Notes from my visit to the regional fire and rescue services, who buy jointly by tender. Crews search lakes, harbours and flooded streets, and take readings after spills. They want a portable uncrewed survey boat, battery driven and remotely controlled.

**What they need**
- Packed for an estate car, at most 1.15 m long, 0.55 m wide and 0.55 m high, over everything that sticks out.
- At most 16 kg without payload.
- 10 kg of payload, some of it working in the water, changed by one person on the bank.
- 2.5 hours at 1.5 m/s, 90 N of thrust, and turning on the spot.
- 22.2 V supply, as in their other equipment, and 720 W at most. It must recharge within 8 hours without being opened.
- No finger may reach a propeller; there are people in the water.
- Dry inside to IP67. Swamped, it must still float with its payload.
- Rough handling: it stands on concrete slips, hangs by either end with jerks of three times its loaded weight, takes a 300 N knock underneath at the stern, and a 100 N shove at its highest point without breaking.

**What it must carry**
- Their standard weather station: 620 g, 138 mm across, 193 mm tall above a 56 mm spigot. It stands clear above everything but the antennas.
- An echo sounder with a 2 inch threaded stem, an obstacle radar, a camera, and two rod antennas on type N sockets.

The tender scores repair: a crew mechanic with hand tools must be able to change a drive motor or any electronic unit.

**Our side**
Expect 150 boats a year. The price ceiling is 16,000 euros with instruments, and tooling for the whole boat may cost 30,000 euros. We are a small builder of marine equipment in plastic and metal, with two fitters for final assembly.

## Design

**A quay wall and an estate car**

I start with the loads. I budget 14.5 kg for the boat. With 10 kg of payload that is 24.5 kg, or 240 N, so a jerk of three times the weight is 720 N at either end. If wiring brings the boat to its 16 kg limit, the jerk is 3 x 26 x 9.81 = 765 N, and I size both ends for that. The car sets the size. I draw the hull 936 mm long and 500 mm wide, which leaves length for a bow handle and for connectors on the transom.

Two slim hulls would be steadier and would leave open water between them for instruments. Within 550 mm, though, each could be only about 175 mm wide beside a 200 mm gap. Battery and electronics would be split, with hatches and wiring doubled, and the joint between the hulls would have to take the 765 N. I choose one hull with a well through it, 210 mm in bore. Wet instruments hang there from a removable plate, and changing them never opens the dry space.

The tooling budget picks the hull's process. An injection mould this size costs far more than 30,000 euros. Glass-fibre laminating needs little tooling, but 150 hulls a year is too much hand work, and gelcoat chips on concrete. So the hull is rotationally moulded in HDPE with a 4 mm wall, in a mould parted at the chine. The well is narrowest at that line and opens 2 degrees each way, so both halves draw. I estimate the hull at 4.4 kg. A 6 mm wall would add about 2.2 kg and break the 16 kg limit.

A rotational moulding shrinks unevenly, so the parts bolted to its moulded pockets get wide holes or slots. The M4 and M5 inserts for the well plate and the thruster brackets are melted into moulded blind pockets, and none of those screws pierces the skin.

**Turning on the spot, with fingers kept out**

One thruster and a rudder would be cheaper, but a rudder does nothing at rest. Two fixed thrusters, 290 mm apart, steer by thrust difference. At 45 N each, one ahead and one astern, they give at most 45 x 0.29 = 13 N m, and somewhat less because astern thrust is weaker.

I buy them complete: flooded brushless motors with 76 mm propellers in nozzles. The annulus between throat and hub is about 3,650 mm², so 45 N needs a jet of 3.5 m/s and nearly 80 W. With losses at guard, arms and propeller I expect 0.45 N m at 3,600 rpm, or 170 W at the shaft, against a rated 0.5 N m. There is no gearbox and no shaft seal, and water-lubricated bushes take the thrust. A 1.5 mm stainless guard ahead leaves gaps under 11 mm, and a ring astern leaves gaps under 10 mm.

The guards' lowest point is 20 mm above the ground. Keel, skeg and two skids reach the ground instead. Each skid is the bent-down outer leg of a 5 mm 5052 thruster bracket. A sideways knock of 300 N at its foot makes 300 x 0.127 = 38 N m, which the bolt rows, 153 mm apart, take with 250 N. The bracket spans that far so that it bolts near the skeg's root and near the turn of the bilge, where the skin is stiff.

**Instruments up high, but not in the car**

With the weather station up, the boat stands 626 mm tall. A lift-off mast would fit the car, but would mean unplugging three leads every time. Mine folds 70 degrees aft over the well, and two knobs clamp it.

A 100 N push forward at the roof, 334 mm above the pivot, makes 33 N m. Two 6 mm stop pins, 12 mm from the pivot, then carry 1,390 N each, or 58 MPa over the 4 mm that each reaches into its 6061 cheek. From ahead, only the knobs' friction holds, about 6 N m. The mast gives way at some 18 N and folds until the pins stop it. What that blow does is to be worked out; the stops may need a rubber buffer.

**Keeping the water out, and floating if it gets in**

Daily charging goes through a capped socket on the transom, so the hatches are for servicing and battery changes only. That lets me drop bought latched lids for flat 2.5 mm aluminium plates with four M4 screws each. A 10 mm sponge gasket lies in a moulded seat 6 mm deep. The plate clamps on rivet-nut heads 6 mm high, so the squeeze at the screws is 40 % however hard the fitter pulls. Two angles under each plate spread the pull of the few screws. The mast foot stands just behind the fore hatch and twists the deck when pushed, so one fore screw sits at the middle of that edge and ties the seat to the plate.

The stern handle has the same trouble. Its bar is 56 mm above the deck, so a 765 N pull along the keel makes 43 N m. Under each foot of the handle, a bent aluminium backing carries half of this down to a foot welded on the hull's floor. Over its width of 42 mm, a 4 mm plate would see 190 MPa, which is where 5052 yields. So the backings are 5 mm thick, which brings that down to 122 MPa, and bent to a radius of 8 mm like the thruster brackets.

Ten blocks of closed-cell foam are wedged round the well. Their 15 litres at 30 g a litre lift 14.5 kg. I estimate that the flooded boat weighs 6.4 kg in water, and 12.7 kg with 10 kg of aluminium instruments. Bilge water collects in the hollow skeg, with a leak probe hanging into it and a drain plug in its heel.

**Energy and wiring**

A sealed 22.2 V, 20 Ah pack holds 444 Wh. Over 2.5 hours that is 178 W. Radios, instruments and contactor take 24 W, which leaves about 150 W for the drive. A second pack, at 2.15 kg, would break the mass limit. Full power draws 32 A, behind a 50 A fuse and two 40 A controllers. A 3 A charger needs 20 / 3 = 6.7 hours, or about 7 with the slow end of the charge.

The pack sits forward to balance the thrusters, and the electronics sit aft on one tray. Power runs along the port side and signals along the starboard side, through bores in the foam. The speed controllers hang under the aft plate, which cools them.

**Building and mending it**

Inserts and drain go in first, then the aft and side foam, deck fittings, mast foot and fore foam. Thrusters are built on to their brackets on the bench and bolted up. The trays' feet and pillars are spin-welded through the hatches, and trays, wiring and battery follow. The mast, the well plate with its sounder, and the hatch plates arrive as finished units. A thruster comes off with four M5 bolts and a plug outside the hull. Eight plugs free the aft plate.

**Check against the brief**

- Packed size: met. About 1,025 mm from toggle to motor leads, 500 mm wide, and about 480 mm high with the mast folded and the rods unscrewed, within 1,150 x 550 x 550 mm.
- Mass: to be tested. 14.5 kg is a budget; adding up the pieces, I estimate 14.9 kg before the wiring, which leaves 1.1 kg for it. Of the changes still to come, named below, two take about 0.2 kg of that: 120 g of foam and some 70 g of guards. What the stronger motors and the rest add is not known until they are chosen. None is in the model yet: it still has the wider guard ahead, no second guard astern, motors rated at 0.5 N m and 15 litres of foam. The first boat must be weighed.
- Payload: static load met; 10 kg on a 4 mm 6061 plate that rests on eight insert flanges, 12 N each, where an insert holds 1.2 kN. With the boat hung on end, its eight M4 screws must hold it: to be tested. One person can change it, lifting some 11 kg by grip and hand slots. Under water only the sounder has a place yet; others need holes in its adapter.
- Thrust: 90 N by calculation with the guards as drawn, but not with the closer ones and these motors, as the sum under fingers shows; to be tested once both are chosen, as is turning on the spot.
- 2.5 hours at 1.5 m/s: to be tested, since hull drag is not measured.
- 22.2 V: met. 720 W: only the autopilot keeps this limit, since the 50 A fuse passes 1,110 W; its setting is to be tested. Full power lasts only 37 minutes. On a hot day the controls cut it to 300 W as the cells pass 50 to 55 °C. That misses the 90 N, which take 340 W at the shafts alone, so the pack needs better cooling.
- Recharge: met, about 7 hours of the 8 allowed, with the hull shut.
- Fingers: met for a 12 mm finger probe, ahead and astern. Missed for a small child, whose finger is thinner than these gaps. The ring is moulded into the bought nozzle, so before release the guard ahead needs closer bars and the nozzle a second guard astern, both to be tested with a child's finger probe; they block more of the flow. With 1.5 mm bars and gaps under 5 mm they close about 22 % of the mouth and 16 % of the outlet, while the guard as drawn closes 9 % of the mouth and costs 8 W. In proportion, and with the faster flow astern, they take some 34 W more from each jet. That asks nearly 0.6 N m at the shaft, against a rated 0.5. So the thrusters need stronger motors, and with them the 90 N, the 2.5 hours and the mass must be worked out again.
- IP67: to be tested. The hatches' far ends are weakest; squeeze there falls below 30 %, and further as the plastic creeps. How far is to be worked out; the plates may need more screws.
- Floating when swamped: met by estimate with aluminium instruments: 1.8 kg in hand, but only 0.5 kg if the boat weighs 16 kg. Missed with 10 kg of solid steel, which weighs 8.7 kg in water. That makes 15.1 kg against 14.5 kg of lift, and 16.4 kg if the boat comes out at its 16 kg limit, since 1.5 kg more copper weighs 1.3 kg in water. So before release the hull needs four litres more foam, which lift 3.9 kg and weigh 120 g; where they fit has to be worked out.
- Hanging by the ends: to be tested, with 765 N at both ends. The deck may yield in small spots at the rivet nuts, which need backing plates. At the bow, the load passes through a bought toggle, its 3.5 mm cord and a pad eye on two M5 screws; their makers must state the loads.
- Concrete slips: it stands on keel, skeg and skids, with the guards 20 mm clear; the skin's wear is to be tested.
- 300 N knock: to be tested. From ahead, the root of one insert boss may pass the plastic's yield, so it needs more than its 2 mm radius.
- 100 N shove: met in the cheeks, 58 MPa where 6061-T6 yields at about 240. The pins' bending, and the blow when a push from ahead folds the mast, are to be worked out; the plate under the station and the deck around the mast foot are to be tested.
- Instruments: met, but for the station's fit. Its socket is bored to 56 mm, the spigot's own size, and needs play; the buyers must give the spigot's tolerance. Its roof is the highest point; the antennas' tips, at 611 mm, reach up beside it.
- Repair: met for thrusters and electronic units, though most units on the tray are screwed from below, so the tray must come out first. Replacing a thruster's connector in the transom needs a soldering iron.
- Price and tooling: not costed, nor are two fitters' hours for 150 boats; all must be before release. The moulded hull, flat laser-cut plates and bought thrusters serve them.

design.py (build123d, millimetres) builds the pieces and their assembly, and ends with product, the parts list, where each made piece names the folder of its shop programs. Part 1 of 4:

FILE: design.py
"""Portable uncrewed survey boat: x runs aft from the stem, y to starboard, z up from the foot of the skeg."""
import functools
import math

from build123d import *


# ---- Hull: one closed polyethylene moulding, parted at the chine
WALL = 4
LENGTH, HALF_BEAM = 936, 250
NOSE_R, SHOULDER_X = 97, 455  # plan at the chine: a round stem, and long shoulders that run into parallel sides
TRANSOM_R, QUARTER_R = 900, 20
Z_CHINE, Z_KNUCKLE, Z_WAIST, Z_DECK = 139, 208, 236, 276
Z_KEEL, Z_STEP = 68, 127  # flat bottom, and the raised flat over the thrusters
BILGE_IN, BAND_IN, DECK_IN = 58, 2.5, 40  # how far bottom, knuckle and deck lie inside the chine
HULL_LEVELS = [(Z_KEEL, BILGE_IN, LENGTH - 6), (Z_CHINE, 0, LENGTH), (Z_KNUCKLE, BAND_IN, LENGTH - 5), (Z_DECK, DECK_IN, LENGTH - 10)]  # height, inset, transom
FORE_EDGE_X, AFT_EDGE_X, SLOPE_RUN = 306, 687, 20  # the two slopes down to the midship deck
EDGE_R, BILGE_R = 6, 12
FOREFOOT_X, FOREFOOT_ANGLE = 126, 26  # the bottom rises to the stem
RAMP_X0, RAMP_X1, RAMP_R = 645, 745, 30  # the bottom rises to the thruster flat
SKEG_ROOT, SKEG_FOOT, SKEG_R = (555, 905, 60), (750, 895, 44), 8  # from, to, width; it stands 20 deeper than the thrusters, and is the bilge's sump
HEEL_R = 10  # the skeg's aft face is flat between these corners, as a seat for the drain
KEEL_ROOT, KEEL_FOOT = (190, 396, 38), (280, 376, 30)  # from, to, width; the keel holds the bow against the wind on the mast, and takes the ground ahead of the sounder
WELL_X, WELL_R, WELL_DRAFT = 516, 105, 2  # wet instrument well through the hull
RAIL_Y, RAIL_L, RAIL_W, RAIL_H, RAIL_DRAFT = 52, 112, 30, 10, 15  # two ribs that stiffen the bottom and carry the battery
SHOULDER_R = ((SHOULDER_X - NOSE_R) ** 2 / (HALF_BEAM - NOSE_R) + HALF_BEAM + NOSE_R) / 2
NOSE_ANGLE = math.atan2(SHOULDER_R - HALF_BEAM, SHOULDER_X - NOSE_R)
SLOPE_ANGLE = math.degrees(math.atan2(Z_DECK - Z_WAIST, SLOPE_RUN))
TOPSIDE_ANGLE = math.degrees(math.atan2(Z_DECK - Z_KNUCKLE, DECK_IN - BAND_IN))

# ---- Deck plates, gaskets and inserts
PLATE_T, HATCH_T, LAND = 3, 2.5, 22
HATCH_BREAK = 0.4  # chamfer of a hatch plate's top edge
# Each hatch plate lies on the deck. Its gasket is hidden in a moulded seat, whose step also stiffens the edge of the opening
SEAT_IN, SEAT_RUN, SEAT_DEPTH, SEAT_R = 2, 3, 6, 2  # from the plate's edge to the step; the step's run, depth and blends
RIM_FILL = 0.5  # the melt bridges the narrow rim ahead of the aft seat
GASKET_IN, GASKET_W, HATCH_GASKET_T, WELL_GASKET_T = 5.5, 6, 10, 3  # soft closed-cell EPDM sponge, 14 to 20 kPa at 25 %; a hatch squeezes it 40 % at the screws and 26 % or more at its far ends
NUT_D, NUT_L, NUT_HOLE, NUT_BULGE, NUT_THREAD = 6, 15, 6.1, (10, 1.5), 8  # closed-end rivet nuts in the seat's floor, sealed under their heads
NUT_HEAD_D, NUT_HEAD_T = 10, SEAT_DEPTH  # a hatch plate clamps on the heads, not on the plastic
# Two angles under each plate spread the pull of its few screws, and centre it in the opening. They hang on weld studs, which leave the top smooth
RIB_LEG, RIB_T, RIB_GAP, RIB_STUD_IN = 20, 2, 2, 12
RIBS = {"Long rib": (250, (-117, 0, 117)), "Short rib": (120, (-52, 52))}  # length, and the studs along it
WELD_STUD_L, WELD_STUD_FLANGE, WELD_STUD_HOLE = 10, (5.5, 0.8), 6  # ISO 13918 PT, M4
INSERTS = {4: (8, 8), 5: (10, 12)}  # by thread: diameter and length; each is melted into a moulded blind pocket, so that no screw pierces the skin
INSERT_KNURL = 0.02  # drawn at its root; the diamond knurl stands 0.4 proud, and in HDPE holds an M4 to 5 N m and 1.2 kN
POCKET_SPARE, BOSS_ROOT_R = 1, 2  # room for the melt under an insert; the wall builds up over the pocket as a domed boss
INSERT_FLANGE_D, INSERT_FLANGE_T = 10, 2  # the well plate clamps on the M4 insert's flange, which sets its gasket's squeeze at a third
FORE_X0, FORE_X1, FORE_MARGIN, FORE_FRONT_R, FORE_BACK_R = 119, 281, 8, 60, 24
FORE_CORNER_SCREW = (266, 148)  # a cap screw in each aft corner; a low button head holds the front, behind the puck, and a second keeps the seat up against the plate where the mast twists the deck
AFT_X0, AFT_X1, AFT_HALF, AFT_R, AFT_NOTCH_R, AFT_TIP_R = 692, 889, 200, 26, 15, 3
AFT_SCREW_Y = 53  # two cap screws on each long edge
HATCH_R, AFT_HATCH_R = 14, 32
WELL_PLATE_R, WELL_SCREW_R, WELL_SCREWS = 135, 125, 8
WELL_PLATE_T = 4  # it carries the payload
WELL_SCREW_TRAVEL = 2.5  # radial slots take up the scatter of the moulding's shrinkage, and its growth with heat
HAND_SLOT, HAND_SLOT_Y = (104, 14), 86
STRAP_SLOT, STRAP_SLOT_AT = (22, 8), (-74, 52)
GRIP_X, GRIP_W, GRIP_H, GRIP_D, GRIP_R, GRIP_TAIL = 20, 116, 17, 5, 8, 11  # wire handle of the well plate
Z_SEAT, Z_WELL_PLATE = Z_DECK - SEAT_DEPTH, Z_WAIST + INSERT_FLANGE_T
CLEAR = {3: 3.4, 4: 4.5, 5: 5.5, 6: 6.6, 8: 9, 12: 12.2, 16: 16.25}  # clearance holes
SUNK = {3: 6.72, 4: 8.96}  # ISO 10642 heads

# ---- Deck fittings
BOW_PUCK_X, AFT_PUCK_X, PUCK_D, PUCK_H, PUCK_NECK_D, PUCK_NECK_H, PUCK_PLATE_D = 79, 789, 58, 18, 48, 6, 74
ANTENNA_X, ANTENNA_Y, ANTENNA_H, ANTENNA_D = 704, 193, 335, 16.5
ANTENNA_BASE_H, COUPLING_H, SPRING_H, SLEEVE_H, ANTENNA_CAP_H = 4, 19, 62, 21, 18
FERRULE_D, FERRULE_H, FERRULE_SEAM = 17.5, 34, 24
ANTENNA_SPIGOT = 12
N_THREAD, N_FLAT, N_FLATS, N_HOLE_PLAY = (15.875, 25.4 / 24), 5.7, 19, 0.15  # type N, 5/8-24 UNEF; a flat in a D-hole keeps the socket from turning
HOOP_X, HOOP_Y, HOOP_H, HOOP_D, HOOP_R, HOOP_THREAD = 907, 73, 56, 24, 22, 22
HOOP_WASHER = (8.2, 19, 2)  # bonded sealing washer M8, one on each face of a backing
# A backing under each foot of the hoop is bent down to the bottom, so that the deck is not twisted when the boat hangs by its stern
BACKING_T, BACKING_BEND_R, BACKING_CROWN = 5, 8, 6  # its aft edge is an arc, clear of the transom
BACKING_PAD, BACKING_TOE = (10, 42), (18, 16)  # its upper and lower flange: from the screw to the bend, and width
TOE_X = -(BACKING_PAD[0] + 2 * BACKING_BEND_R + BACKING_T + BACKING_TOE[0])  # from the hoop's screw to the toe's
PUCK_RING, PUCK_RING_HOLE = (12, 4), 22  # O-ring between the bow puck and the deck, squeezed 25 % by the plate round it
EYE_Z, EYE_ANGLE, EYE_FOOT_D, EYE_FOOT_H, EYE_LOOP_H, EYE_LOOP_T = 218, 10, 16, 6, 13, 5
TOGGLE_ANGLE, TOGGLE_Z, TOGGLE_L, TOGGLE_D, TOGGLE_BOW, CORD_D = 23, 179, 92, 18, 7, 3.5
KNOT_D, KNOT_SEAT = 13, 3
SOCKET_X, SOCKET_Y, SOCKET_H, PLUG_AXIS_H, PLUG_L = 293, (-118, -144, 68, 94), 3, 8, 46
SWITCH_Y, SWITCH_L = -160, 28
OUTLET_Z, OUTLET_NECK, OUTLET_L, OUTLET_RISE, OUTLET_TAIL = 256, 12, 36, 20, 12
CHARGE_Y, CHARGE_Z = -196, 223
DRAIN_Z, DRAIN_FLANGE, DRAIN_SPIGOT_D, DRAIN_THREAD = 18, (20, 9), 15, 12  # in the skeg's heel and flush inside: the bilge runs out with the bow lifted 15 degrees, and the keel empties with the boat on end
VENT_AT, DISC_AT, DISC_D = (776, -149), (738, -151), 46
LOCK_NUT_T, STUD_L = 3, 12

# ---- Echo sounder in the well
SOUNDER_X, SOUNDER_PCD, SOUNDER_POSTS = 38, 108, 6  # aft of the well's centre
POST_D, POST_STUD, POST_THREAD, POST_RELIEF = 8, 9, 10, (3.8, 2)
ADAPTER_D, ADAPTER_T = 2 * WELL_R - 4, 5  # it closes the well flush with the bottom, and lifts out with the well plate
POST_L = Z_WELL_PLATE - Z_KEEL - ADAPTER_T
TRANSDUCER_D, TRANSDUCER_H, TRANSDUCER_STEM, TRANSDUCER_THREAD = 75, 5, 45, (50.8, 25.4 / 12)  # low-profile through-hull housing, 2"-12 UN; its face stands in clean flow
TRANSDUCER_NUT = (62, 10)

# ---- Mast: heights from its pivot
PIVOT_X, PIVOT_Z, MAST_RAKE = 317, 292, 3  # raked forward, it stands plumb when the boat trims by the stern
MAST_FOLD = 70  # aft over the well, for transport
MAST_X = 5  # the mast's axis, aft of the pivot
UPRIGHT_W, UPRIGHT_T, UPRIGHT_H, UPRIGHT_TAIL, BAR_CORNER_R = 28, 6, 74, 15, 2
UPRIGHT_HEEL_R = 8  # it swings past the edge of the deck
UPRIGHT_SCREW_X, UPRIGHT_THREAD = 7, 9
STOP_R, STOP_D, STOP_L, STOP_GROOVE = 12, 6, 10, (6.4, 4.5)  # a pin in each upright runs in a blind groove of the foot; it ends the fold, and bears 100 N at the roof
FOOT_W, FOOT_T, CHEEK_T, CHEEK_H = 56, 8, 8, 27  # the foot's two cheeks are as wide as the uprights, and lie flush inside them
FOOT_L, FOOT_ROOT_R = 34, 8  # its base on the slope
FOOT_SCREWS = (15, 24)  # pitch along the slope and across
FOOT_RING, FOOT_RING_SEAT = (7, 2), (11.5, 1.5)  # an O-ring round each screw, and its pocket under the foot
MAST_BACKING = (30, 80, 6)
KNOB_D, KNOB_H, KNOB_HUB_H, KNOB_STUD = 29, 10, 5, 16  # 1.5 N m on each knob holds 6 N m; wind and waves ask 1.8
KNOB_WASHER = (6.4, 12, 1.6)  # ISO 7089 M6
PLATFORM_FRONT, PLATFORM_BACK, PLATFORM_W, PLATFORM_R, PLATFORM_HOLE = 62, 38, 76, 16, 20
COLLAR_D, COLLAR_H, COLLAR_BORE, COLLAR_FLOOR, COLLAR_SET_Z = 66, 64, 56, 8, 40
COLLAR_SCREWS = (20, 44)  # close to the uprights, so that the platform is not bent between them
STATION_TURN = 10
SPIGOT_L = 36
STATION_BASE_D, STATION_CORE_D, LOUVRE_TOP_D, DRUM_D, ROOF_D = 98, 64, 82, 130, 138
LOUVRE_Z, LOUVRE_H = (32, 48, 65), 13
DRUM_Z, DRUM_H, ROOF_Z, ROOF_T, ROOF_CROWN = 86, 31, 173, 10, 10
STATION_POST_D, STATION_POST_R, HORN_D, HORN_H, HORN_R = 7, 53, 18, 13, 55
RADAR_SIZE, RADAR_X, RADAR_LEAD_Y = (22, 70, 59), -44.5, 28
RADAR_BOOT = (6, 4)  # strain relief of its lead
CAMERA_X, CAMERA_SCREW_Y, CAMERA_DROP, CAMERA_SIZE = -39, 8, 19, (28, 36, 22)
CAMERA_PAD, LENS_L = (36, 44, 3), 5
YOKE_W, YOKE_T, YOKE_BEND_R = 24, 2, 2
CAMERA_TILT = (-34, 26)  # down until its back meets the yoke, up until its lens does
Z_PLATFORM = UPRIGHT_H + PLATE_T

# ---- Flooded thrusters, bought complete with their leads: z runs aft from the nozzle's mouth, x up to the mounting boss
THRUSTER_X, THRUSTER_Y, Z_SHAFT = 795, 145, 69
POD_D, BASE_H, ARM_W, ARM_SWEEP = 40, 14, 5, 6
STATOR_D, STATOR_END, AIR_GAP, SHAFT_D, SHAFT_PLAY, END_PLAY = 28, 36, 0.5, 6, 0.1, 0.1
BELL_D, BELL_END = 35, 42  # the propeller's hub lies over the magnet bell
PROP_D, PROP_PITCH, PROP_Z, BLADES, WEED_GAP = 76, 72, 30, 3, 1
BLADE_ROWS = [(15, 22, 4), (23, 30, 3.4), (31, 37, 2.8), (39, 30, 2.2)]  # radius, chord, thickness
BLADE_EDGE = 0.5
DRAFT = 1  # of the mouldings
THROAT_R, NOZZLE_WALL, NOZZLE_L, MOUTH_FLARE, MOUTH_L, VANE_T, VANE_L = 39.5, 3.2, 56, 3.5, 9, 3, 8
BOSS_H, BOSS_D, BOSS_SCREWS, BOSS_THREAD = 53, 8, (19, 16), 8  # four M3 inserts take the bracket, three more the guard
NOSE_L, TAIL_L, CONE_FOOT, LEAD_R, LEAD_HOLE, LEAD_BOOT = 30, 28, 3, 13, 6.5, (9, 26)
GUARD_R, GUARD_T, GUARD_SCREW_R, GUARD_BOSS, GUARD_BAR, GUARD_SPOKES = 49, 1.5, 46, (7, 12), 1.5, 6  # gaps of 11 keep out a 12 mm finger probe, but not a small child's finger; the bars close 9 % of the mouth
# The bracket spans from the skeg's root to the turn of the bilge, where the skin is stiff; y runs outboard from the thruster's axis
BRACKET_T, BRACKET_EDGE, BRACKET_WINDOW = 5, 9, (24, 50, -48)  # from a bolt to the rim; the window's size and y
BRACKET_WAIST = (76, 22, 20)  # width, y and radius where the plate flares to the outer bolts
OUTER_PITCH, OUTER_Y, INNER_PITCH, INNER_Y = 122, 64, 40, -89
BOLT_HOLE, BOLT_TRAVEL = 6.2, 2.5  # wide holes, and slots for the inner bolts, take up the scatter of the moulding's shrinkage
BRACKET_L, BRACKET_X, Z_BRACKET = OUTER_PITCH + 2 * BRACKET_EDGE, THRUSTER_X + NOZZLE_L / 2, Z_SHAFT + BOSS_H
SKID_Y, SKID_FOOT, SKID_R, SKID_WINDOW, SKID_BEND_R = 82, 60, 12, (44, 66), 8  # the bracket's outer leg reaches as deep as the skeg, and takes the ground when the boat heels
CLIP_W, CLIP_T, CLIP_REACH, CLIP_R = 12, 1, 13, 5  # P-clip for the motor lead
SEAL_D, SEAL_T = 12, 1.5  # bonded sealing washer M5

# ---- Battery: a bought, sealed pack, 6S4P, 22.2 V, 20 Ah
BATTERY_X, CASE_SIZE, CASE_R = 205, (100, 146, 87), 12
LID_SIZE, LID_R, LID_T = (104, 150), 5, 4
XT90_Y, XT90_SIZE, XT90_MOUTH, DATA_Y = -42, (21, 10, 8), (18, 7), 42
XT90_PLUG_H, XT90_PITCH, XT90_PIN_D, XT90_CUP_D = 16, 11, 4.5, 5.4
# Its cells make 22 W at the full 720 W, and end a flat-out discharge 22 K warmer. The pack reports their temperature through its data socket:
# from 50 to 55 C the autopilot brings the limit down to 300 W, and at 60 C it drops the contactor and keeps the radios on; the pack's own cut-out, at 70 C, is the last resort
HANDLE_SPAN, HANDLE_H, HANDLE_W, HANDLE_T = 90, 30, 16, 4  # one hand lifts the pack through the hatch
SHEET_T, BEND_R = 2, 2
STANDOFF_HOLE = 4.2  # shank of an M3 clinch standoff
CRADLE_GAP, CRADLE_H, CRADLE_SCREW_X, BATTERY_PAD_T = 0.5, 20, 34, 5
BATTERY_PAD_WINDOW = (40, 80)  # the pad is a frame under the case's walls
STRAP_Y, STRAP_W, STRAP_T = 22, 20, 1.2
TRAY_FOOT, TRAY_PILOT = (20, 12), 3.2  # polyethylene feet, spin-welded to the inner skin, so that no screw pierces the bottom
MELT_IN = 0.04  # feet and pillars sink some tenths into the skin as they are welded
Z_CRADLE = Z_KEEL + RAIL_H + WALL + TRAY_FOOT[1] - MELT_IN
Z_BATTERY = Z_CRADLE + SHEET_T + BATTERY_PAD_T
Z_LID = Z_BATTERY + CASE_SIZE[2]

# ---- Electronics under the aft hatch
TRAY_X, TRAY_SIZE, TRAY_LIP, TRAY_T = 791, (144, 320), 16, 1.5
PILLAR_D, PILLAR_H, PILLAR_PILOT_L, PILLAR_AT = 25, 32, 14, ((770, 99), (848, 145))  # spin-welded like the battery tray's feet
Z_TRAY = Z_STEP + WALL + PILLAR_H - MELT_IN
Z_BACKING, Z_TOE = Z_DECK - WALL - HOOP_WASHER[2], Z_STEP + WALL + TRAY_FOOT[1] - MELT_IN  # each hoop backing stands on a welded foot under the tray
PROBE_X, PROBE_D, PROBE_PIN, PROBE_THREAD = 795, 8, 12, 9  # the leak probe hangs from the tray into the skeg
PROBE_L = Z_TRAY - DRAIN_Z + 2  # its pins end 3 above the drain's sill, so that draining clears the alarm even with the boat level
MODULES = {  # centre on the tray, size, and the sockets or studs on top
    "Fuse holder": ((742, -122), (24, 60, 22), {"in": (0, -20), "out": (0, 20)}),
    "Contactor": ((808, -134), (54, 38, 48), {"in": (-13, 0), "out": (13, 0), "coil": (0, 12)}),
    "Current sensor": ((824, -76), (52, 44, 18), {"in+": (-16, -13), "in-": (-16, 13), "out+": (16, -13), "out-": (16, 13), "signal": (0, 0)}),
    "Autopilot": ((826, 0), (44, 82, 17), {"power": (-12, -30), "sensor": (12, -30), "port": (12, -10), "starboard": (12, 10), "gnss": (-12, 10), "radio": (12, 30), "control": (-12, 30), "payload": (-12, -10), "battery": (0, 0)}),
    "GNSS receiver": ((756, 58), (52, 70, 20), {"data": (14, -24), "bow": (-14, 24), "aft": (14, 24)}),
    "Data radio": ((824, 80), (56, 58, 22), {"power": (-18, -18), "data": (18, 18), "rod": (-18, 18), "disc": (18, -18), "video": (0, 0)}),
    "Control receiver": ((806, 140), (46, 26, 12), {"data": (14, 0), "rod": (-14, 0)}),
    "Payload hub": ((752, 142), (46, 26, 14), {"station": (-17, 6), "camera": (-6, 6), "sounder": (6, 6), "radar": (17, 6), "power": (-17, -6), "data": (-6, -6), "video": (6, -6)}),
}
MODULE_SCREW_IN = 7
STUDS, COAXIAL = ("in", "out", "in+", "in-", "out+", "out-"), ("bow", "aft", "rod", "disc")  # M5 studs and SMA jacks; the other terminals are keyed sockets
SOCKET_SIZE, SOCKET_WALL, SOCKET_KEY, PLUG_H = (9, 9, 5), 1, 1.5, 6
SMA_THREAD, SMA_JACK_H, SMA_PLUG_H = (6.35, 25.4 / 36), 7, 12  # 1/4-36 UNS
STUD_SEAT, STUD_H, LUG_T, LUG_REACH, LUG_BARREL = (11, 2), 9, 1, 11, (6.5, 10)
LUG_RIB, LUG_RIB_AT = (3, 1.5, 4), (7.5, 4.1)  # two ribs beside each stud keep its lug from turning
BOARD_AT, BOARD_SIZE, BOARD_T, BOARD_R, BOARD_SCREW_IN, STANDOFF_L = (760, -35), (60, 96), 1.6, 3, 4.5, 10
BOARD_PLUGS = {"supply": (-8, -40), "stop": (-24, -24), "coil": (24, -26), "probe": (-24, 24), "autopilot": (24, 24), "radio": (8, 42), "deck": (-10, 42), "charge": (16, -40)}
ESC_AT, ESC_SIZE, ESC_BASE, ESC_STUD_Y = (798, 86), (36, 70, 18), (36, 102, 3), 43
ESC_SOCKETS = {"supply": (-1, (9, 16)), "phase": (1, (9, 22))}  # forward or aft face, and size: keyed XT60 and MR60 sockets
ESC_SOCKET_L, ESC_SOCKET_DROP, ESC_PLUG_L = 8, 12, 14
ESC_PAD_T, ESC_FOOT = 1, (9, 0.8)  # the feet set the soft pad's squeeze at 20 %

# ---- Buoyancy: ten blocks round the well, 15 litres at 30 g a litre
# They lift 14.5 kg; flooded, the boat weighs 6.4 kg in water, and 12.7 kg with 10 kg of aluminium on the well plate
FOAM_SQUEEZE, FOAM_GAP, FOAM_BEVEL = 1.5, 4, 28  # bilge water runs aft through the gaps; the bevels clear the topsides and the inserts' bosses
Z_FOAM, FOAM_H = Z_KEEL + WALL - FOAM_SQUEEZE, Z_WAIST - Z_KEEL - 2 * (WALL - FOAM_SQUEEZE)
FOAM_Y, FOAM_X, FOAM_L, FOAM_TOE_IN = 117, 435, 102, 8  # three a side: their inner face, the first joint, their length; the foremost follows the shoulder
FOAM_WIDTHS = (69, 125)  # at the bottom and the chine
FOAM_WAY_D, FOAM_WAY_Y, FOAM_WAY_Z = 25, 33, 110  # the bore carries the harness past the well, above the bilge
FORE_FOAM_X, FORE_FOAM_Y, FORE_FOAM_W = (292, 402), 57, 90  # two ahead of the well
AFT_FOAM_X, AFT_FOAM_W, AFT_FOAM_LEAD = (617, 684), 60, 14  # two behind it, with a lead-in under the midship deck
LIMBER_D, LIMBER_AT = 12, (18, 9)  # a bore at the foot of the ramp, through which the bilge runs inboard to the skeg

UP, DOWN, AFT, AHEAD, STARBOARD, PORT = (0, 0, 1), (0, 0, -1), (1, 0, 0), (-1, 0, 0), (0, 1, 0), (0, -1, 0)
ON, UNDER = (Align.CENTER, Align.CENTER, Align.MIN), (Align.CENTER, Align.CENTER, Align.MAX)
SIDES, HANDS = (-1, 1), ("Port", "Starboard")
FLIP = Rot(180, 0, 0)


# ================================================================ Patterns and seats
def polar(r, degrees):
    return r * math.cos(math.radians(degrees)), r * math.sin(math.radians(degrees))


def ring(r, count, start=0):
    return [polar(r, start + 360 * k / count) for k in range(count)]


def corners(dx, dy, x=0, y=0):
    return [(x + i * dx / 2, y + j * dy / 2) for i in SIDES for j in SIDES]


def shifted(points, t):
    """A chain of corners, moved t to its left."""
    normals = [Vector(a[1] - b[1], b[0] - a[0]).normalized() for a, b in zip(points, points[1:])]
    pairs = zip([normals[0], *normals], [*normals, normals[-1]])
    return [tuple(Vector(p) + (a + b) * (t / (1 + a.dot(b))))[:2] for p, (a, b) in zip(points, pairs)]


def creases(part, test):
    """The sharp edges whose middle passes the test."""
    faces = {}
    for face in part.faces():
        for edge in face.edges():
            faces.setdefault(edge, []).append(face)
    return [e for e, f in faces.items() if len(f) == 2 and test(e @ 0.5) and f[0].normal_at(e @ 0.5).get_angle(f[1].normal_at(e @ 0.5)) > 5]


def bow_seat(angle):
    """On the sloping stem, so many degrees round to port; z points out of the wall."""
    r = NOSE_R - BAND_IN - (EYE_Z - Z_KNUCKLE) / math.tan(math.radians(TOPSIDE_ANGLE))
    return Pos(NOSE_R, 0, EYE_Z) * Rot(0, 0, angle) * Pos(-r, 0, 0) * Rot(0, -TOPSIDE_ANGLE, 0)


@functools.cache
def transom_seat(y, z):
    """On the transom, or the skeg's aft face; z points out of the wall, x up."""
    point, normal = hull_body(0).find_intersection_points(Axis((LENGTH + 50, y, z), AHEAD))[0]
    return Location(Plane(point, x_dir=Vector(UP) - normal * normal.Z, z_dir=normal))


FORE_SLOPE = Pos(FORE_EDGE_X + SLOPE_RUN / 2, 0, (Z_DECK + Z_WAIST) / 2) * Rot(0, SLOPE_ANGLE, 0)
SWITCH_SEAT = Pos(AFT_EDGE_X - SLOPE_RUN / 2, SWITCH_Y, (Z_DECK + Z_WAIST) / 2) * Rot(0, -SLOPE_ANGLE, 0)
PIVOT = Pos(PIVOT_X, 0, PIVOT_Z) * Rot(0, -MAST_RAKE, 0)
MAST = PIVOT * Pos(MAST_X, 0, 0)
FOOT_SEAT = PIVOT.inverse() * FORE_SLOPE
STOP_AT = polar(STOP_R, MAST_FOLD / 2)  # aft of the pivot, and above it
TOGGLE = Pos(NOSE_R, 0, TOGGLE_Z) * Rot(0, 0, TOGGLE_ANGLE) * Pos(BAND_IN * (TOGGLE_Z - Z_CHINE) / (Z_KNUCKLE - Z_CHINE) - NOSE_R - TOGGLE_D / 2, 0, 0)
SADDLE = Pos(BOSS_H, 0, NOZZLE_L / 2) * Rot(0, 90, 0)  # the nozzle's mounting face
THRUSTERS = [Location(Plane((THRUSTER_X, s * THRUSTER_Y, Z_SHAFT), x_dir=UP, z_dir=AFT)) for s in SIDES]
ARM_ANGLES = (45, 135)
GUARD_SCREWS = ring(GUARD_SCREW_R, 3, 60)
AFT_MIDDLE = (AFT_X0 + AFT_X1) / 2
BUTTON_SCREWS = [(FORE_X0 + LAND / 2, 0), (FORE_X1 - LAND / 2, 0)]
FORE_SCREWS = [*BUTTON_SCREWS, *[(FORE_CORNER_SCREW[0], s * FORE_CORNER_SCREW[1]) for s in SIDES]]
AFT_SCREWS = corners(AFT_X1 - AFT_X0 - LAND, 2 * AFT_SCREW_Y, AFT_MIDDLE)
CAP_SCREWS = FORE_SCREWS[len(BUTTON_SCREWS):] + AFT_SCREWS
RIB_SEATS = [  # from the bow; x of each runs along the rib, y toward the hatch's middle, z down
    (name, Location(Plane((edge + way * (LAND + RIB_GAP), 0, Z_DECK), x_dir=(0, way, 0), z_dir=DOWN)))
    for name, edge, way in (("Short rib", FORE_X0, 1), ("Long rib", FORE_X1, -1), ("Long rib", AFT_X0, 1), ("Long rib", AFT_X1, -1))]
RIB_STUDS = [seat * Pos(x, RIB_STUD_IN) for name, seat in RIB_SEATS for x in RIBS[name][1]]
WELL_RING = ring(WELL_SCREW_R, WELL_SCREWS)
POST_RING = ring(SOUNDER_PCD / 2, SOUNDER_POSTS, 30)
SOCKETS = [(SOCKET_X, y) for y in SOCKET_Y]
ANTENNAS = [(ANTENNA_X, s * ANTENNA_Y) for s in SIDES]
OUTER_HOLES, INNER_HOLES = [(s * OUTER_PITCH / 2, OUTER_Y) for s in SIDES], [(s * INNER_PITCH / 2, INNER_Y) for s in SIDES]
OUTER_BOLTS, INNER_BOLTS = [[(BRACKET_X + x, s * (THRUSTER_Y + y)) for s in SIDES for x, y in holes] for holes in (OUTER_HOLES, INNER_HOLES)]
PILLARS = [(x, s * y) for x, y in PILLAR_AT for s in SIDES]
TOE_SCREWS = [(HOOP_X + TOE_X, s * HOOP_Y) for s in SIDES]
CRADLE_SCREWS = corners(2 * CRADLE_SCREW_X, 2 * RAIL_Y)
ESC_STUDS = [Pos(ESC_AT[0], s * ESC_AT[1] + k * ESC_STUD_Y, Z_DECK) * FLIP for s in SIDES for k in SIDES]
UPRIGHT_Y = FOOT_W / 2 + UPRIGHT_T / 2
UPRIGHT_SCREWS = corners(2 * UPRIGHT_SCREW_X, 2 * UPRIGHT_Y)
CAMERA_SCREWS = [(CAMERA_X, s * CAMERA_SCREW_Y) for s in SIDES]
BOARD_SCREWS = corners(*(v - 2 * BOARD_SCREW_IN for v in BOARD_SIZE))
CRADLE_SIZE = [v + 2 * (CRADLE_GAP + SHEET_T) for v in CASE_SIZE[:2]]
INSERT_SEATS = {  # z points out of the wall
    4: [Pos(WELL_X + x, y, Z_WAIST) for x, y in WELL_RING],
    5: [Pos(x, y, Z_STEP) * FLIP for x, y in OUTER_BOLTS + INNER_BOLTS],
}


def module_screws(name):
    """Two screws under a module, on its long axis."""
    long, wide, _ = MODULES[name][1]
    return [(s * (long / 2 - MODULE_SCREW_IN), 0) if long > wide else (0, s * (wide / 2 - MODULE_SCREW_IN)) for s in SIDES]


MODULE_SCREWS = [(at[0] + x, at[1] + y) for name, (at, _, _) in MODULES.items() for x, y in module_screws(name)]
STANDOFFS = [(BOARD_AT[0] + x, BOARD_AT[1] + y) for x, y in BOARD_SCREWS]
TRAY_HOLES = {d: [(x - TRAY_X, y) for x, y in points] for d, points in ((CLEAR[4], PILLARS), (CLEAR[3], MODULE_SCREWS), (STANDOFF_HOLE, STANDOFFS), (CLEAR[8], [(PROBE_X, 0)]))}


def hull_holes():
    """Every hole of the hull that is drilled in a jig: its seat on the outside, and its diameter. Only the drain's lies below the loaded waterline."""
    transom = [transom_seat(CHARGE_Y, CHARGE_Z), *(transom_seat(s * THRUSTER_Y, OUTLET_Z) for s in SIDES)]
    return [
        *[(Pos(x, y, Z_DECK), CLEAR[12]) for x, y in [(BOW_PUCK_X, 0), *SOCKETS]],
        *[(Pos(HOOP_X, s * HOOP_Y, Z_DECK), CLEAR[8]) for s in SIDES],
        *[(FORE_SLOPE * Pos(x, y), CLEAR[5]) for x, y in corners(*FOOT_SCREWS)],
        *[(bow_seat(s * EYE_ANGLE), CLEAR[5]) for s in SIDES],
        *[(seat, CLEAR[16]) for seat in (SWITCH_SEAT, *transom)],
        (transom_seat(0, DRAIN_Z), DRAIN_SPIGOT_D),
    ]


# ================================================================ Hull
def plan(inset, stern=LENGTH, quarter=QUARTER_R):
    """The hull's outline, so far inside the chine."""
    r, half = NOSE_R - inset, HALF_BEAM - inset
    nose = (NOSE_R - r * math.cos(NOSE_ANGLE), r * math.sin(NOSE_ANGLE))
    turn = math.asin((half - quarter) / (TRANSOM_R - quarter))
    side_end = (stern - TRANSOM_R + (TRANSOM_R - quarter) * math.cos(turn), half)
    corner = (stern - TRANSOM_R + TRANSOM_R * math.cos(turn), TRANSOM_R * math.sin(turn))
    nose_p, side_end_p, corner_p = [(x, -y) for x, y in (nose, side_end, corner)]
    with BuildSketch() as outline:
        with BuildLine():
            ThreePointArc(nose_p, (inset, 0), nose)
            RadiusArc(nose, (SHOULDER_X, half), SHOULDER_R - inset)
            Line((SHOULDER_X, half), side_end)
            RadiusArc(side_end, corner, quarter)
            ThreePointArc(corner, (stern, 0), corner_p)
            RadiusArc(corner_p, side_end_p, quarter)
            Line(side_end_p, (SHOULDER_X, -half))
            RadiusArc((SHOULDER_X, -half), nose_p, SHOULDER_R - inset)
        make_face()
    return outline.sketch


def skeg_body(t):
    with BuildPart() as skeg:
        for z, (x0, x1, width) in ((t, SKEG_FOOT), (Z_CHINE, SKEG_ROOT)):
            rake = (SKEG_FOOT[0] - SKEG_ROOT[0]) / Z_CHINE
            front = x0 + t * math.hypot(1, rake) - rake * t * (z == t)
            half = width / 2 - t
            with BuildSketch(Plane.XY.offset(z)):
                with BuildLine():
                    sides = FilletPolyline((front + half, -half), (x1 - t, -half), (x1 - t, half), (front + half, half), radius=HEEL_R - t)
                    ThreePointArc(sides @ 1, (front, 0), sides @ 0)
                make_face()
        loft(ruled=True)
        fillet(skeg.edges().group_by(Axis.Z)[0], SKEG_R - t)
        split(bisect_by=Plane.YZ.offset(RAMP_X0 - 10))
    return skeg.part


def keel_body(t):
    """It runs on through the bottom, to the height of the rails."""
    (front, back, width), (root_front, root_back, root_width) = KEEL_FOOT, KEEL_ROOT
    rakes = (front - root_front) / Z_KEEL, (root_back - back) / Z_KEEL
    with BuildPart() as keel:
        for z in (t, Z_KEEL + RAIL_H):
            x0, x1 = front - rakes[0] * z + t * math.hypot(1, rakes[0]), back + rakes[1] * z - t * math.hypot(1, rakes[1])
            half = (width + (root_width - width) * z / Z_KEEL) / 2 - t
            with BuildSketch(Plane.XY.offset(z)):
                with BuildLine():
                    port, starboard = [Line((x0 + half, s * half), (x1 - half, s * half)) for s in SIDES]
                    ThreePointArc(port @ 1, (x1, 0), starboard @ 1)
                    ThreePointArc(starboard @ 0, (x0, 0), port @ 0)
                make_face()
        loft(ruled=True)
        fillet(keel.edges().group_by(Axis.Z)[0], EDGE_R - t)
    return keel.part


def seat_body(outline, t):
    """The hollow under a hatch plate, so much larger all round."""
    step = shifted([(LAND, Z_SEAT), (SEAT_IN + SEAT_RUN, Z_SEAT), (SEAT_IN - SEAT_RUN, Z_DECK + SEAT_DEPTH)], t)[1:]
    sections = [Pos(0, 0, z) * outline(inset) for inset, z in step]
    with BuildPart() as seat:
        loft(sections, ruled=True)
        fillet(seat.edges().group_by(Axis.Z)[0], SEAT_R + t)
    return seat.part


def rail_body(t):
    lean = math.tan(math.radians(RAIL_DRAFT))
    with BuildPart() as rail:
        for z in (-RAIL_H, RAIL_H + t):
            grow = 2 * (t * math.hypot(1, lean) + (RAIL_H - z) * lean)
            with BuildSketch(Plane.XY.offset(Z_KEEL + z)):
                SlotOverall(RAIL_L + grow, RAIL_W + grow)
        loft(ruled=True)
        fillet(rail.edges().group_by(Axis.Z)[-1], EDGE_R + t)
    return rail.part


@functools.cache
def hull_body(t):
    """All that lies deeper than t under the hull's skin: the mould's room for 0, the air inside for WALL."""
    side = shifted([(-100, Z_KEEL), *[(-inset, z) for z, inset, _ in HULL_LEVELS], (-100, Z_DECK)], t)[1:-1]
    above = 2 * Z_DECK - Z_WAIST
    waist = shifted([(AFT_EDGE_X + SLOPE_RUN, above), (AFT_EDGE_X - SLOPE_RUN, Z_WAIST), (FORE_EDGE_X + SLOPE_RUN, Z_WAIST), (FORE_EDGE_X - SLOPE_RUN, above)], t)
    step = shifted([(2 * RAMP_X0 - RAMP_X1, 2 * Z_KEEL - Z_STEP), (RAMP_X1, Z_STEP), (LENGTH + 50, Z_STEP)], t)
    forefoot = shifted([(0, Z_KEEL + FOREFOOT_X * math.tan(math.radians(FOREFOOT_ANGLE))), (FOREFOOT_X, Z_KEEL), (WELL_X, Z_KEEL)], t)
    well = [(WELL_R + t + abs(z - Z_CHINE) * math.tan(math.radians(WELL_DRAFT)), z) for z in (0, Z_CHINE, Z_DECK)]
    rails, skeg, keel, seats = rail_body(t), skeg_body(t), keel_body(t), [seat_body(outline, t) for outline in (fore_outline, aft_seat_outline)]
    with BuildPart() as hull:
        loft([Pos(0, 0, z) * plan(-out, level[2] - t, QUARTER_R - t) for (out, z), level in zip(side, HULL_LEVELS)], ruled=True)
        with BuildSketch(Plane.XZ) as steps:
            Polygon(*waist[::-1], align=None)
            fillet(steps.vertices().group_by(Axis.Y)[0], EDGE_R + t)
            Polygon(step[0], (step[2][0], step[0][1]), step[2], step[1], align=None)
            fillet(steps.vertices().sort_by_distance(step[1])[0], RAMP_R + t)
            with BuildSketch(mode=Mode.PRIVATE) as bottom:
                Polygon((forefoot[0][0], 0), (forefoot[2][0], 0), *forefoot[::-1], align=None)
                fillet(bottom.vertices().sort_by_distance(forefoot[1])[0], RAMP_R - t)
            add(bottom.sketch)
        extrude(amount=HALF_BEAM + 10, both=True, mode=Mode.SUBTRACT)
        with BuildSketch(Plane.XZ.shift_origin((WELL_X, 0, 0))):
            Polygon((0, 0), *well, (0, Z_DECK), align=None)
        revolve(axis=Axis((WELL_X, 0, 0), UP), mode=Mode.SUBTRACT)
        fillet(creases(hull.part, lambda p: p.Z > Z_KNUCKLE + 10), EDGE_R - t)
        fillet(creases(hull.part, lambda p: p.Z < Z_STEP + t + 1 and math.hypot(p.X - WELL_X, p.Y) > WELL_R + BILGE_R), BILGE_R - t)
        with Locations(*[(BATTERY_X, s * RAIL_Y) for s in SIDES]):
            add(rails, mode=Mode.SUBTRACT)
        fillet(creases(hull.part, lambda p: p.Z < Z_KEEL + t + 1), EDGE_R - t)
        add(skeg)
        fillet(creases(hull.part, lambda p: p.Z < Z_STEP + t + 1 and p.X > RAMP_X0), SKEG_R + t)
        add(keel)
        fillet(creases(hull.part, lambda p: p.Z < Z_KEEL + t + 1 and p.X < KEEL_ROOT[1] + 1 and abs(p.Y) < KEEL_ROOT[2]), EDGE_R + t)
        add(seats, mode=Mode.SUBTRACT)
        if t < SEAT_R:
            fillet(creases(hull.part, lambda p: p.Z > Z_DECK - 1), SEAT_R - t)
    return hull.part


def fore_outline(inset):
    """The fore plate's edge, or a line so far inside it."""
    deck = plan(DECK_IN + FORE_MARGIN + inset)
    with BuildSketch() as outline:
        add(deck)
        with Locations(((FORE_X0 + FORE_X1) / 2, 0)):
            Rectangle(FORE_X1 - FORE_X0 - 2 * inset, 2 * HALF_BEAM, mode=Mode.INTERSECT)
        fillet(outline.vertices().group_by(Axis.X)[0], FORE_FRONT_R - inset)
        fillet(outline.vertices().group_by(Axis.X)[-1], FORE_BACK_R - inset if inset < LAND else HATCH_R)
    return outline.sketch


def aft_outline():
    with BuildSketch() as outline:
        with Locations((AFT_MIDDLE, 0)):
            Rectangle(AFT_X1 - AFT_X0, 2 * AFT_HALF)
        fillet(outline.vertices().group_by(Axis.X)[-1], AFT_R)
        with Locations(*ANTENNAS):
            Circle(AFT_NOTCH_R, mode=Mode.SUBTRACT)
        fillet([v for v in outline.vertices() if v.X < ANTENNA_X + AFT_NOTCH_R and (v.X < AFT_X0 + 0.1 or abs(v.Y) > AFT_HALF - 0.1)], AFT_TIP_R)
    return outline.sketch


def aft_seat_outline(inset):
    """The seat's edge runs straight across each front corner, inside the antenna."""
    across = ANTENNA_X - AFT_X0 + AFT_HALF - ANTENNA_Y + (AFT_NOTCH_R + inset) * math.sqrt(2) - 2 * inset
    with BuildSketch() as outline:
        with Locations((AFT_MIDDLE, 0)):
            Rectangle(AFT_X1 - AFT_X0 - 2 * inset, 2 * (AFT_HALF - inset))
        chamfer(outline.vertices().group_by(Axis.X)[0], across)
        fillet(outline.vertices(), AFT_R - inset)
    return outline.sketch


def aft_opening():
    with BuildSketch() as outline, Locations((AFT_MIDDLE, 0)):
        RectangleRounded(AFT_X1 - AFT_X0 - 2 * LAND, 2 * (AFT_HALF - LAND), AFT_HATCH_R)
    return outline.sketch


def antenna_hole():
    with BuildSketch() as outline:
        Circle(N_THREAD[0] / 2 + N_HOLE_PLAY)
        split(bisect_by=Plane.YZ.offset(-N_FLAT - N_HOLE_PLAY))
        fillet(outline.vertices().group_by(Axis.X)[0], 1.6)
    return outline.sketch


def insert_pocket(size):
    """The round-ended pin that forms it."""
    d, length = INSERTS[size]
    with BuildPart() as pin:
        Cylinder(d / 2, length + POCKET_SPARE, align=UNDER)
        with Locations((0, 0, -length - POCKET_SPARE)):
            Sphere(d / 2)
    return pin.part


def insert_boss(size):
    d, length = INSERTS[size]
    r, deep = d / 2 + WALL, -length - POCKET_SPARE
    root = r + BOSS_ROOT_R + 0.5
    with BuildPart() as boss:
        with BuildSketch(Plane.XZ) as section:
            with BuildLine():
                Polyline((r, deep), (r, -WALL), (root, -WALL), (root, -WALL / 2), (0, -WALL / 2), (0, deep - r))
                RadiusArc((0, deep - r), (r, deep), -r)
            make_face()
            fillet(section.vertices().sort_by_distance((r, -WALL))[0], BOSS_ROOT_R)
        revolve(axis=Axis.Z)
    return boss.part


def make_hull():
    skin, room, holes, openings = hull_body(0), hull_body(WALL), hull_holes(), [fore_outline(LAND), aft_opening()]
    openings += [Pos(x, y) * antenna_hole() for x, y in ANTENNAS]
    pockets = [(seats, insert_boss(size), insert_pocket(size)) for size, seats in INSERT_SEATS.items()]
    with BuildPart() as hull:
        add(skin)
        add(room, mode=Mode.SUBTRACT)
        with Locations(((AFT_EDGE_X + AFT_X0 + SEAT_IN) / 2, 0, Z_DECK - WALL)):
            Box(WALL, 2 * (HALF_BEAM - DECK_IN - 1), 2 * RIM_FILL)
        for seats, boss, pocket in pockets:
            with Locations(*seats):
                add(boss)
                add(pocket, mode=Mode.SUBTRACT)
        with BuildSketch(Plane.XY.offset(Z_DECK + 1)):
            add(openings)
            with Locations(*FORE_SCREWS, *AFT_SCREWS):
                Circle(NUT_HOLE / 2)
        extrude(amount=-SEAT_DEPTH - WALL - 2, mode=Mode.SUBTRACT)
        for size in sorted({d for _, d in holes}):
            with Locations(*[seat for seat, d in holes if d == size]):
                Cylinder(size / 2, 2 * WALL + 2, mode=Mode.SUBTRACT)
    return hull.part


# ================================================================ Deck plates and gaskets
def sunk_holes(points, z, size):
    """Countersunk holes for ISO 10642 screws, in the piece being built."""
    with Locations(*[(x, y, z) for x, y in points]):
        CounterSinkHole(CLEAR[size] / 2, SUNK[size] / 2, counter_sink_angle=90)


def make_fore_plate():
    outline = fore_outline(0)
    with BuildPart() as plate:
        extrude(outline, HATCH_T, UP)
        chamfer(plate.edges().group_by(Axis.Z)[-1], HATCH_BREAK)
        with Locations(*FORE_SCREWS):
            Hole(CLEAR[4] / 2)
    return plate.part


def make_aft_plate():
    outline = aft_outline()
    with BuildPart() as plate:
        extrude(outline, HATCH_T, UP)
        chamfer(plate.edges().group_by(Axis.Z)[-1], HATCH_BREAK)
        with Locations((AFT_PUCK_X, 0), VENT_AT, DISC_AT):
            Hole(CLEAR[12] / 2)
        with Locations(*AFT_SCREWS):
            Hole(CLEAR[4] / 2)
    return plate.part


def rib(length, studs):
    with BuildPart() as angle:
        with BuildSketch(Plane.YZ):
            Rectangle(RIB_LEG, RIB_T, align=Align.MIN)
            Rectangle(RIB_T, RIB_LEG, align=Align.MIN)
        extrude(amount=length / 2, both=True)
        with Locations(*[(x, RIB_STUD_IN) for x in studs]):
            Hole(WELD_STUD_HOLE / 2)
    return angle.part


def make_long_rib():
    return rib(*RIBS["Long rib"])


def make_short_rib():
    return rib(*RIBS["Short rib"])


def make_well_plate():
    with BuildPart() as plate:
        with BuildSketch():
            Circle(WELL_PLATE_R)
            with Locations(*[(0, s * HAND_SLOT_Y) for s in SIDES]):
                SlotOverall(*HAND_SLOT, mode=Mode.SUBTRACT)
            with Locations(*[(STRAP_SLOT_AT[0], s * STRAP_SLOT_AT[1]) for s in SIDES]):
                SlotOverall(*STRAP_SLOT, mode=Mode.SUBTRACT)
            with PolarLocations(WELL_SCREW_R, WELL_SCREWS):
                SlotCenterToCenter(WELL_SCREW_TRAVEL, CLEAR[4], mode=Mode.SUBTRACT)
        extrude(amount=WELL_PLATE_T)
        with Locations(*[(SOUNDER_X + x, y) for x, y in POST_RING], *[(GRIP_X, s * GRIP_W / 2) for s in SIDES]):
            Hole(CLEAR[5] / 2)
        with Locations((SOUNDER_X, 0)):
            Hole(CLEAR[16] / 2)
    return plate.part


def make_puck_plate():
    with BuildPart() as plate:
        Cylinder(PUCK_PLATE_D / 2, PLATE_T, align=ON)
        Hole(PUCK_RING_HOLE / 2)
    return plate.part


def hatch_gasket(outline, screws):
    """A closed band along the seat's step, which loops inboard of each nut."""
    outer, inner = outline(GASKET_IN), outline(GASKET_IN + GASKET_W)
    with BuildPart() as rubber:
        with BuildSketch():
            add(outer)
            add(inner, mode=Mode.SUBTRACT)
            with Locations(*screws):
                Circle(LAND / 2)
                Circle(NUT_HEAD_D / 2 + 1, mode=Mode.SUBTRACT)
            add(outer, mode=Mode.INTERSECT)
        extrude(amount=HATCH_GASKET_T)
    return rubber.part


def make_fore_gasket():
    return hatch_gasket(fore_outline, FORE_SCREWS)


def make_aft_gasket():
    return hatch_gasket(aft_seat_outline, AFT_SCREWS)


def make_well_gasket():
    with BuildPart() as rubber:
        with BuildSketch():
            Circle(WELL_PLATE_R)
            Circle(2 * WELL_SCREW_R - WELL_PLATE_R, mode=Mode.SUBTRACT)
            with Locations(*WELL_RING):
                Circle(INSERT_FLANGE_D / 2 + 0.5, mode=Mode.SUBTRACT)
        extrude(amount=WELL_GASKET_T)
    return rubber.part


# ================================================================ Handles
def arch(half_width, foot, height, radius, d):
    """A round bar bent to a U that stands on its two ends, in the XY plane."""
    with BuildPart() as bar:
        with BuildLine() as path:
            FilletPolyline((-half_width, foot), (-half_width, height), (half_width, height), (half_width, foot), radius=radius)
        with BuildSketch(Plane((-half_width, foot, 0), z_dir=(0, 1, 0))):
            Circle(d / 2)
        sweep(path=path.line)
    return bar.part


def make_stern_hoop():
    bar = arch(HOOP_Y, 0, HOOP_H, HOOP_R, HOOP_D)
    with BuildPart() as hoop:
        add(bar)
        with Locations(*[Pos(s * HOOP_Y, 0, 0) * Rot(90, 0, 0) for s in SIDES]):
            Hole(8 / 2, HOOP_THREAD)  # M8
            Hole(6.8 / 2, HOOP_THREAD + 5)
    return hoop.part

def backing_flanges():
    """The hoop backing's pad and toe, each about its screw."""
    (pad_l, pad_w), (toe_l, toe_w), tip = BACKING_PAD, BACKING_TOE, HOOP_WASHER[1] / 2
    with BuildSketch() as pad:
        with BuildLine():
            sides = Polyline((tip - BACKING_CROWN, pad_w / 2), (-pad_l, pad_w / 2), (-pad_l, -pad_w / 2), (tip - BACKING_CROWN, -pad_w / 2))
            ThreePointArc(sides @ 1, (tip, 0), sides @ 0)
        make_face()
        fillet(pad.vertices().group_by(Axis.X)[-1], BAR_CORNER_R)
    with BuildSketch() as toe:
        Circle(toe_w / 2)
        Rectangle(toe_l, toe_w, align=(Align.MIN, Align.CENTER))
    return pad.sketch, toe.sketch


def make_hoop_backing():
    """About the hoop's screw; its top is z = 0."""
    (pad, toe), (pad_l, pad_w), (toe_l, toe_w) = backing_flanges(), BACKING_PAD, BACKING_TOE
    outer, drop = BACKING_BEND_R + BACKING_T, Z_BACKING - Z_TOE
    with BuildPart() as backing:
        extrude(pad, BACKING_T, DOWN)
        with BuildSketch(Plane.YZ.offset(-pad_l - outer)):  # the leg tapers as the moment dies away
            Polygon((pad_w / 2, -outer), (-pad_w / 2, -outer), (-toe_w / 2, outer - drop), (toe_w / 2, outer - drop), align=None)
        extrude(amount=BACKING_T)
        for centre, quadrant, width in (((-pad_l, -outer), (Align.MAX, Align.MIN), pad_w), ((TOE_X + toe_l, outer - drop), (Align.MIN, Align.MAX), toe_w)):
            with BuildSketch(Plane.XZ), Locations(centre):  # a bend
                Circle(outer)
                Circle(BACKING_BEND_R, mode=Mode.SUBTRACT)
                Rectangle(outer, outer, align=quadrant, mode=Mode.INTERSECT)
            extrude(amount=width / 2, both=True)
        extrude(Pos(TOE_X, 0, -drop) * toe, BACKING_T, UP)
        Hole(CLEAR[8] / 2)
        with Locations((TOE_X, 0, -drop)):
            Hole(CLEAR[4] / 2)
    return backing.part


def make_well_grip():
    return arch(GRIP_W / 2, -GRIP_TAIL, GRIP_H, GRIP_R, GRIP_D)  # M5 on both legs


def make_pad_eye():
    feet = [bow_seat(0).inverse() * bow_seat(s * EYE_ANGLE) for s in SIDES]
    span = abs(feet[0].position.Y) - EYE_FOOT_D / 2 + 2
    with BuildPart() as eye:
        with Locations(*feet):
            Cylinder(EYE_FOOT_D / 2, EYE_FOOT_H, align=ON)
        with BuildSketch(Plane.YZ):
            with Locations((0, EYE_LOOP_H - span)):
                Circle(span)
                Circle(span - EYE_LOOP_T, mode=Mode.SUBTRACT)
            with Locations((0, 1)):
                Rectangle(4 * span, 2 * span, align=(Align.CENTER, Align.MAX), mode=Mode.SUBTRACT)
            with Locations((0, 0.2)):  # base
                Rectangle(2 * span, 1.5, align=(Align.CENTER, Align.MIN))
        extrude(amount=EYE_FOOT_D / 2 - 2, both=True)
        with Locations(*feet):
            Hole(CLEAR[5] / 2)
            with Locations((0, 0, EYE_FOOT_H - 1)):
                Cylinder(5, EYE_LOOP_H, align=ON, mode=Mode.SUBTRACT)
    return eye.part


def make_toggle():
    with BuildPart() as toggle:
        with BuildLine(Plane.YZ) as path:
            ThreePointArc((-TOGGLE_L / 2, TOGGLE_BOW), (0, 0), (TOGGLE_L / 2, TOGGLE_BOW))
        with BuildSketch(Plane(path.line @ 0, z_dir=path.line % 0)):
            Circle(TOGGLE_D / 2)
        sweep(path=path.line)
        fillet(toggle.faces().filter_by(GeomType.PLANE).edges(), 3)
        Cone(TOGGLE_D / 2 - 1, CORD_D + 2, TOGGLE_D / 2 + 4, align=ON)
        with Locations((0, 0, TOGGLE_D / 2 + 4)):
            Hole(CORD_D + 1)
        with Locations((0, 0, KNOT_SEAT)):  # the knot lies under this shoulder
            Cylinder(KNOT_D / 2, TOGGLE_D, align=UNDER, mode=Mode.SUBTRACT)
    return toggle.part


def make_toggle_cord():
    """A loop from the toggle through the pad eye, in the toggle's own frame."""
    eye, leg = TOGGLE.inverse() * bow_seat(0), CORD_D / 2 + 0.1
    over_eye = [(eye * Pos(*p)).position for p in ((-15, -2, 3.5), (12, -2, 3.5), (12, -22, 2), (-6, -31, 1))]
    with BuildPart() as cord:
        with BuildLine() as path:
            FilletPolyline((0, leg, 2), (0, leg, 17), *over_eye, (0, -leg, 21), (0, -leg, 2), radius=2 * CORD_D)
        with BuildSketch(Plane(path.line @ 0, z_dir=UP)):
            Circle(CORD_D / 2)
        sweep(path=path.line)
        with Locations((0, 0, KNOT_SEAT)):  # the knot that closes the loop
            Cylinder(KNOT_D / 2, 2 * CORD_D, align=UNDER)
    return cord.part


# ================================================================ Mast
def stop_groove():
    with BuildSketch() as groove:
        SlotArc(CenterArc((0, 0), STOP_R, -MAST_FOLD / 2, MAST_FOLD, mode=Mode.PRIVATE), STOP_GROOVE[0])
    return groove.sketch


def make_mast_foot():
    """About the pivot, z up the mast: two plain cheeks on a base that lies on the slope behind the foredeck."""
    groove, slope, gap = stop_groove(), Plane(FOOT_SEAT), FOOT_W - 2 * CHEEK_T
    with BuildPart() as foot:
        with BuildSketch(Plane.XZ), Locations((MAST_X, CHEEK_H)):
            RectangleRounded(UPRIGHT_W, CHEEK_H + 2 * FOOT_L, BAR_CORNER_R, align=(Align.CENTER, Align.MAX))
        extrude(amount=FOOT_W / 2, both=True)
        split(bisect_by=slope)
        split(bisect_by=Plane(slope.origin + slope.x_dir * FOOT_L / 2, z_dir=-slope.x_dir))
        with Locations(slope.offset(FOOT_T)):
            Box(4 * FOOT_L, gap, 2 * FOOT_L, align=ON, mode=Mode.SUBTRACT)
        with BuildSketch(slope), Locations((-1.5 * FOOT_L, 0)):  # the base ends below the deck's edge
            RectangleRounded(2 * FOOT_L, gap, FOOT_ROOT_R)
        extrude(amount=FOOT_T, mode=Mode.SUBTRACT)
        with Locations(*[FOOT_SEAT * Pos(x, y) for x, y in corners(*FOOT_SCREWS)]):
            Hole(CLEAR[5] / 2)
            Cylinder(FOOT_RING_SEAT[0] / 2, FOOT_RING_SEAT[1], align=ON, mode=Mode.SUBTRACT)
        for s in SIDES:
            extrude(Plane.XZ.offset(s * FOOT_W / 2) * groove, STOP_GROOVE[1], both=True, mode=Mode.SUBTRACT)
        with Locations(Plane.XZ):
            Hole(6 / 2)  # M6
    return foot.part


def make_mast_backing():
    with BuildPart() as plate:
        with BuildSketch():
            RectangleRounded(*MAST_BACKING[:2], 5)
        extrude(amount=MAST_BACKING[2])
        with Locations(*corners(*FOOT_SCREWS)):
            Hole(5 / 2)  # M5
    return plate.part


def make_upright():
    """Flat in XY about the pivot; y runs up the mast."""
    with BuildPart() as upright:
        with BuildSketch() as side:
            with Locations((MAST_X, UPRIGHT_H)):
                Rectangle(UPRIGHT_W, UPRIGHT_H + UPRIGHT_TAIL, align=(Align.CENTER, Align.MAX))
            for s, radius in zip(SIDES, (BAR_CORNER_R, UPRIGHT_HEEL_R)):
                fillet(side.vertices().sort_by_distance((MAST_X + s * UPRIGHT_W / 2, -UPRIGHT_TAIL))[0], radius)
            Circle(CLEAR[6] / 2, mode=Mode.SUBTRACT)
            with Locations(STOP_AT):
                Circle(STOP_D / 2, mode=Mode.SUBTRACT)
        extrude(amount=UPRIGHT_T)
        with Locations(*[Pos(MAST_X + s * UPRIGHT_SCREW_X, UPRIGHT_H, UPRIGHT_T / 2) * Rot(-90, 0, 0) for s in SIDES]):
            Hole(3 / 2, UPRIGHT_THREAD)  # M3
            Hole(2.5 / 2, UPRIGHT_THREAD + 3)
    return upright.part


def make_platform():
    with BuildPart() as platform:
        with BuildSketch(), Locations(((PLATFORM_BACK - PLATFORM_FRONT) / 2, 0)):
            RectangleRounded(PLATFORM_FRONT + PLATFORM_BACK, PLATFORM_W, PLATFORM_R)
        extrude(amount=PLATE_T)
        Hole(PLATFORM_HOLE / 2)
        with Locations(*corners(*COLLAR_SCREWS)):
            Hole(CLEAR[4] / 2)
        with Locations(*CAMERA_SCREWS):
            Hole(CLEAR[3] / 2)
        with BuildSketch(), Locations((RADAR_X, PLATFORM_W / 2)):  # an open slot, since the radar's lead ends in a plug
            SlotCenterToCenter(PLATFORM_W - 2 * RADAR_LEAD_Y, RADAR_BOOT[0] + 1, rotation=90)
        extrude(amount=PLATE_T, mode=Mode.SUBTRACT)
        sunk_holes(UPRIGHT_SCREWS, PLATE_T, 3)
    return platform.part


def make_collar():
    with BuildPart() as collar:
        Cylinder(COLLAR_D / 2, COLLAR_H, align=ON)
        with Locations((0, 0, COLLAR_H)):
            Hole(COLLAR_BORE / 2, COLLAR_H - COLLAR_FLOOR)  # takes the station's 56 mm foot
        Hole(PLATFORM_HOLE / 2)
        chamfer(collar.edges().group_by(Axis.Z)[-1], 0.5)
        chamfer(collar.edges().group_by(Axis.Z)[0].sort_by(SortBy.RADIUS)[-1], 0.5)
        with Locations(*corners(*COLLAR_SCREWS)):
            Hole(4 / 2)  # M4
        with Locations(*[Rot(0, 0, 120 * k) * Pos(COLLAR_D / 2, 0, COLLAR_SET_Z) * Rot(0, 90, 0) for k in range(3)]):
            Hole(5 / 2, COLLAR_D - COLLAR_BORE)  # M5
    return collar.part


def make_camera_pad():
    with BuildPart() as pad:
        with BuildSketch():
            RectangleRounded(*CAMERA_PAD[:2], 6)
        extrude(amount=CAMERA_PAD[2])
        with Locations(*[(0, y) for _, y in CAMERA_SCREWS]):
            Hole(CLEAR[3] / 2)
    return pad.part


def channel(width, height, t, radius):
    """The section of a sheet bent to a U, standing on its back; width and height are outside."""
    with BuildSketch() as section:
        with Locations((0, height)):
            RectangleRounded(width, 2 * height, radius + t)
            RectangleRounded(width - 2 * t, 2 * (height - t), radius, mode=Mode.SUBTRACT)
        Rectangle(width, height, align=(Align.CENTER, Align.MIN), mode=Mode.INTERSECT)
    return section.sketch


def make_camera_yoke():
    section = channel(CAMERA_SIZE[1] + 2 * YOKE_T, CAMERA_DROP + YOKE_W / 2, YOKE_T, YOKE_BEND_R)
    with BuildPart() as yoke:
        extrude(Plane.YZ * section, YOKE_W / 2, both=True)
        with BuildSketch(Plane.XZ):
            Rectangle(YOKE_W, CAMERA_DROP, align=(Align.CENTER, Align.MIN))
            with Locations((0, CAMERA_DROP)):
                Circle(YOKE_W / 2)
                Circle(CLEAR[3] / 2, mode=Mode.SUBTRACT)
        extrude(amount=CAMERA_SIZE[1], both=True, mode=Mode.INTERSECT)
        with Locations(*[(0, y) for _, y in CAMERA_SCREWS]):
            Hole(CLEAR[3] / 2)
    return yoke.part


def make_clamp_knob():
    with BuildPart() as knob:
        with BuildSketch(Plane.XY.offset(KNOB_HUB_H)) as star:
            Circle(KNOB_D / 2)
            with PolarLocations(KNOB_D / 2 + 2, 7):
                Circle(4.5, mode=Mode.SUBTRACT)
            fillet(star.vertices(), 1.5)
        extrude(amount=KNOB_H)
        chamfer(knob.edges().group_by(Axis.Z)[-1], 1)
        Cylinder(7, KNOB_HUB_H, align=ON)
        Cylinder(6 / 2, KNOB_STUD, align=UNDER)
        with Locations((0, 0, KNOB_HUB_H + KNOB_H)):
            Hole(5, 1.5)
    return knob.part


def make_thumb_screw():
    with BuildPart() as screw:
        Cylinder(8, 4, align=ON)
        fillet(screw.edges().group_by(Axis.Z)[-1], 1.5)
        Cylinder(3 / 2, 8, align=UNDER)
    return screw.part
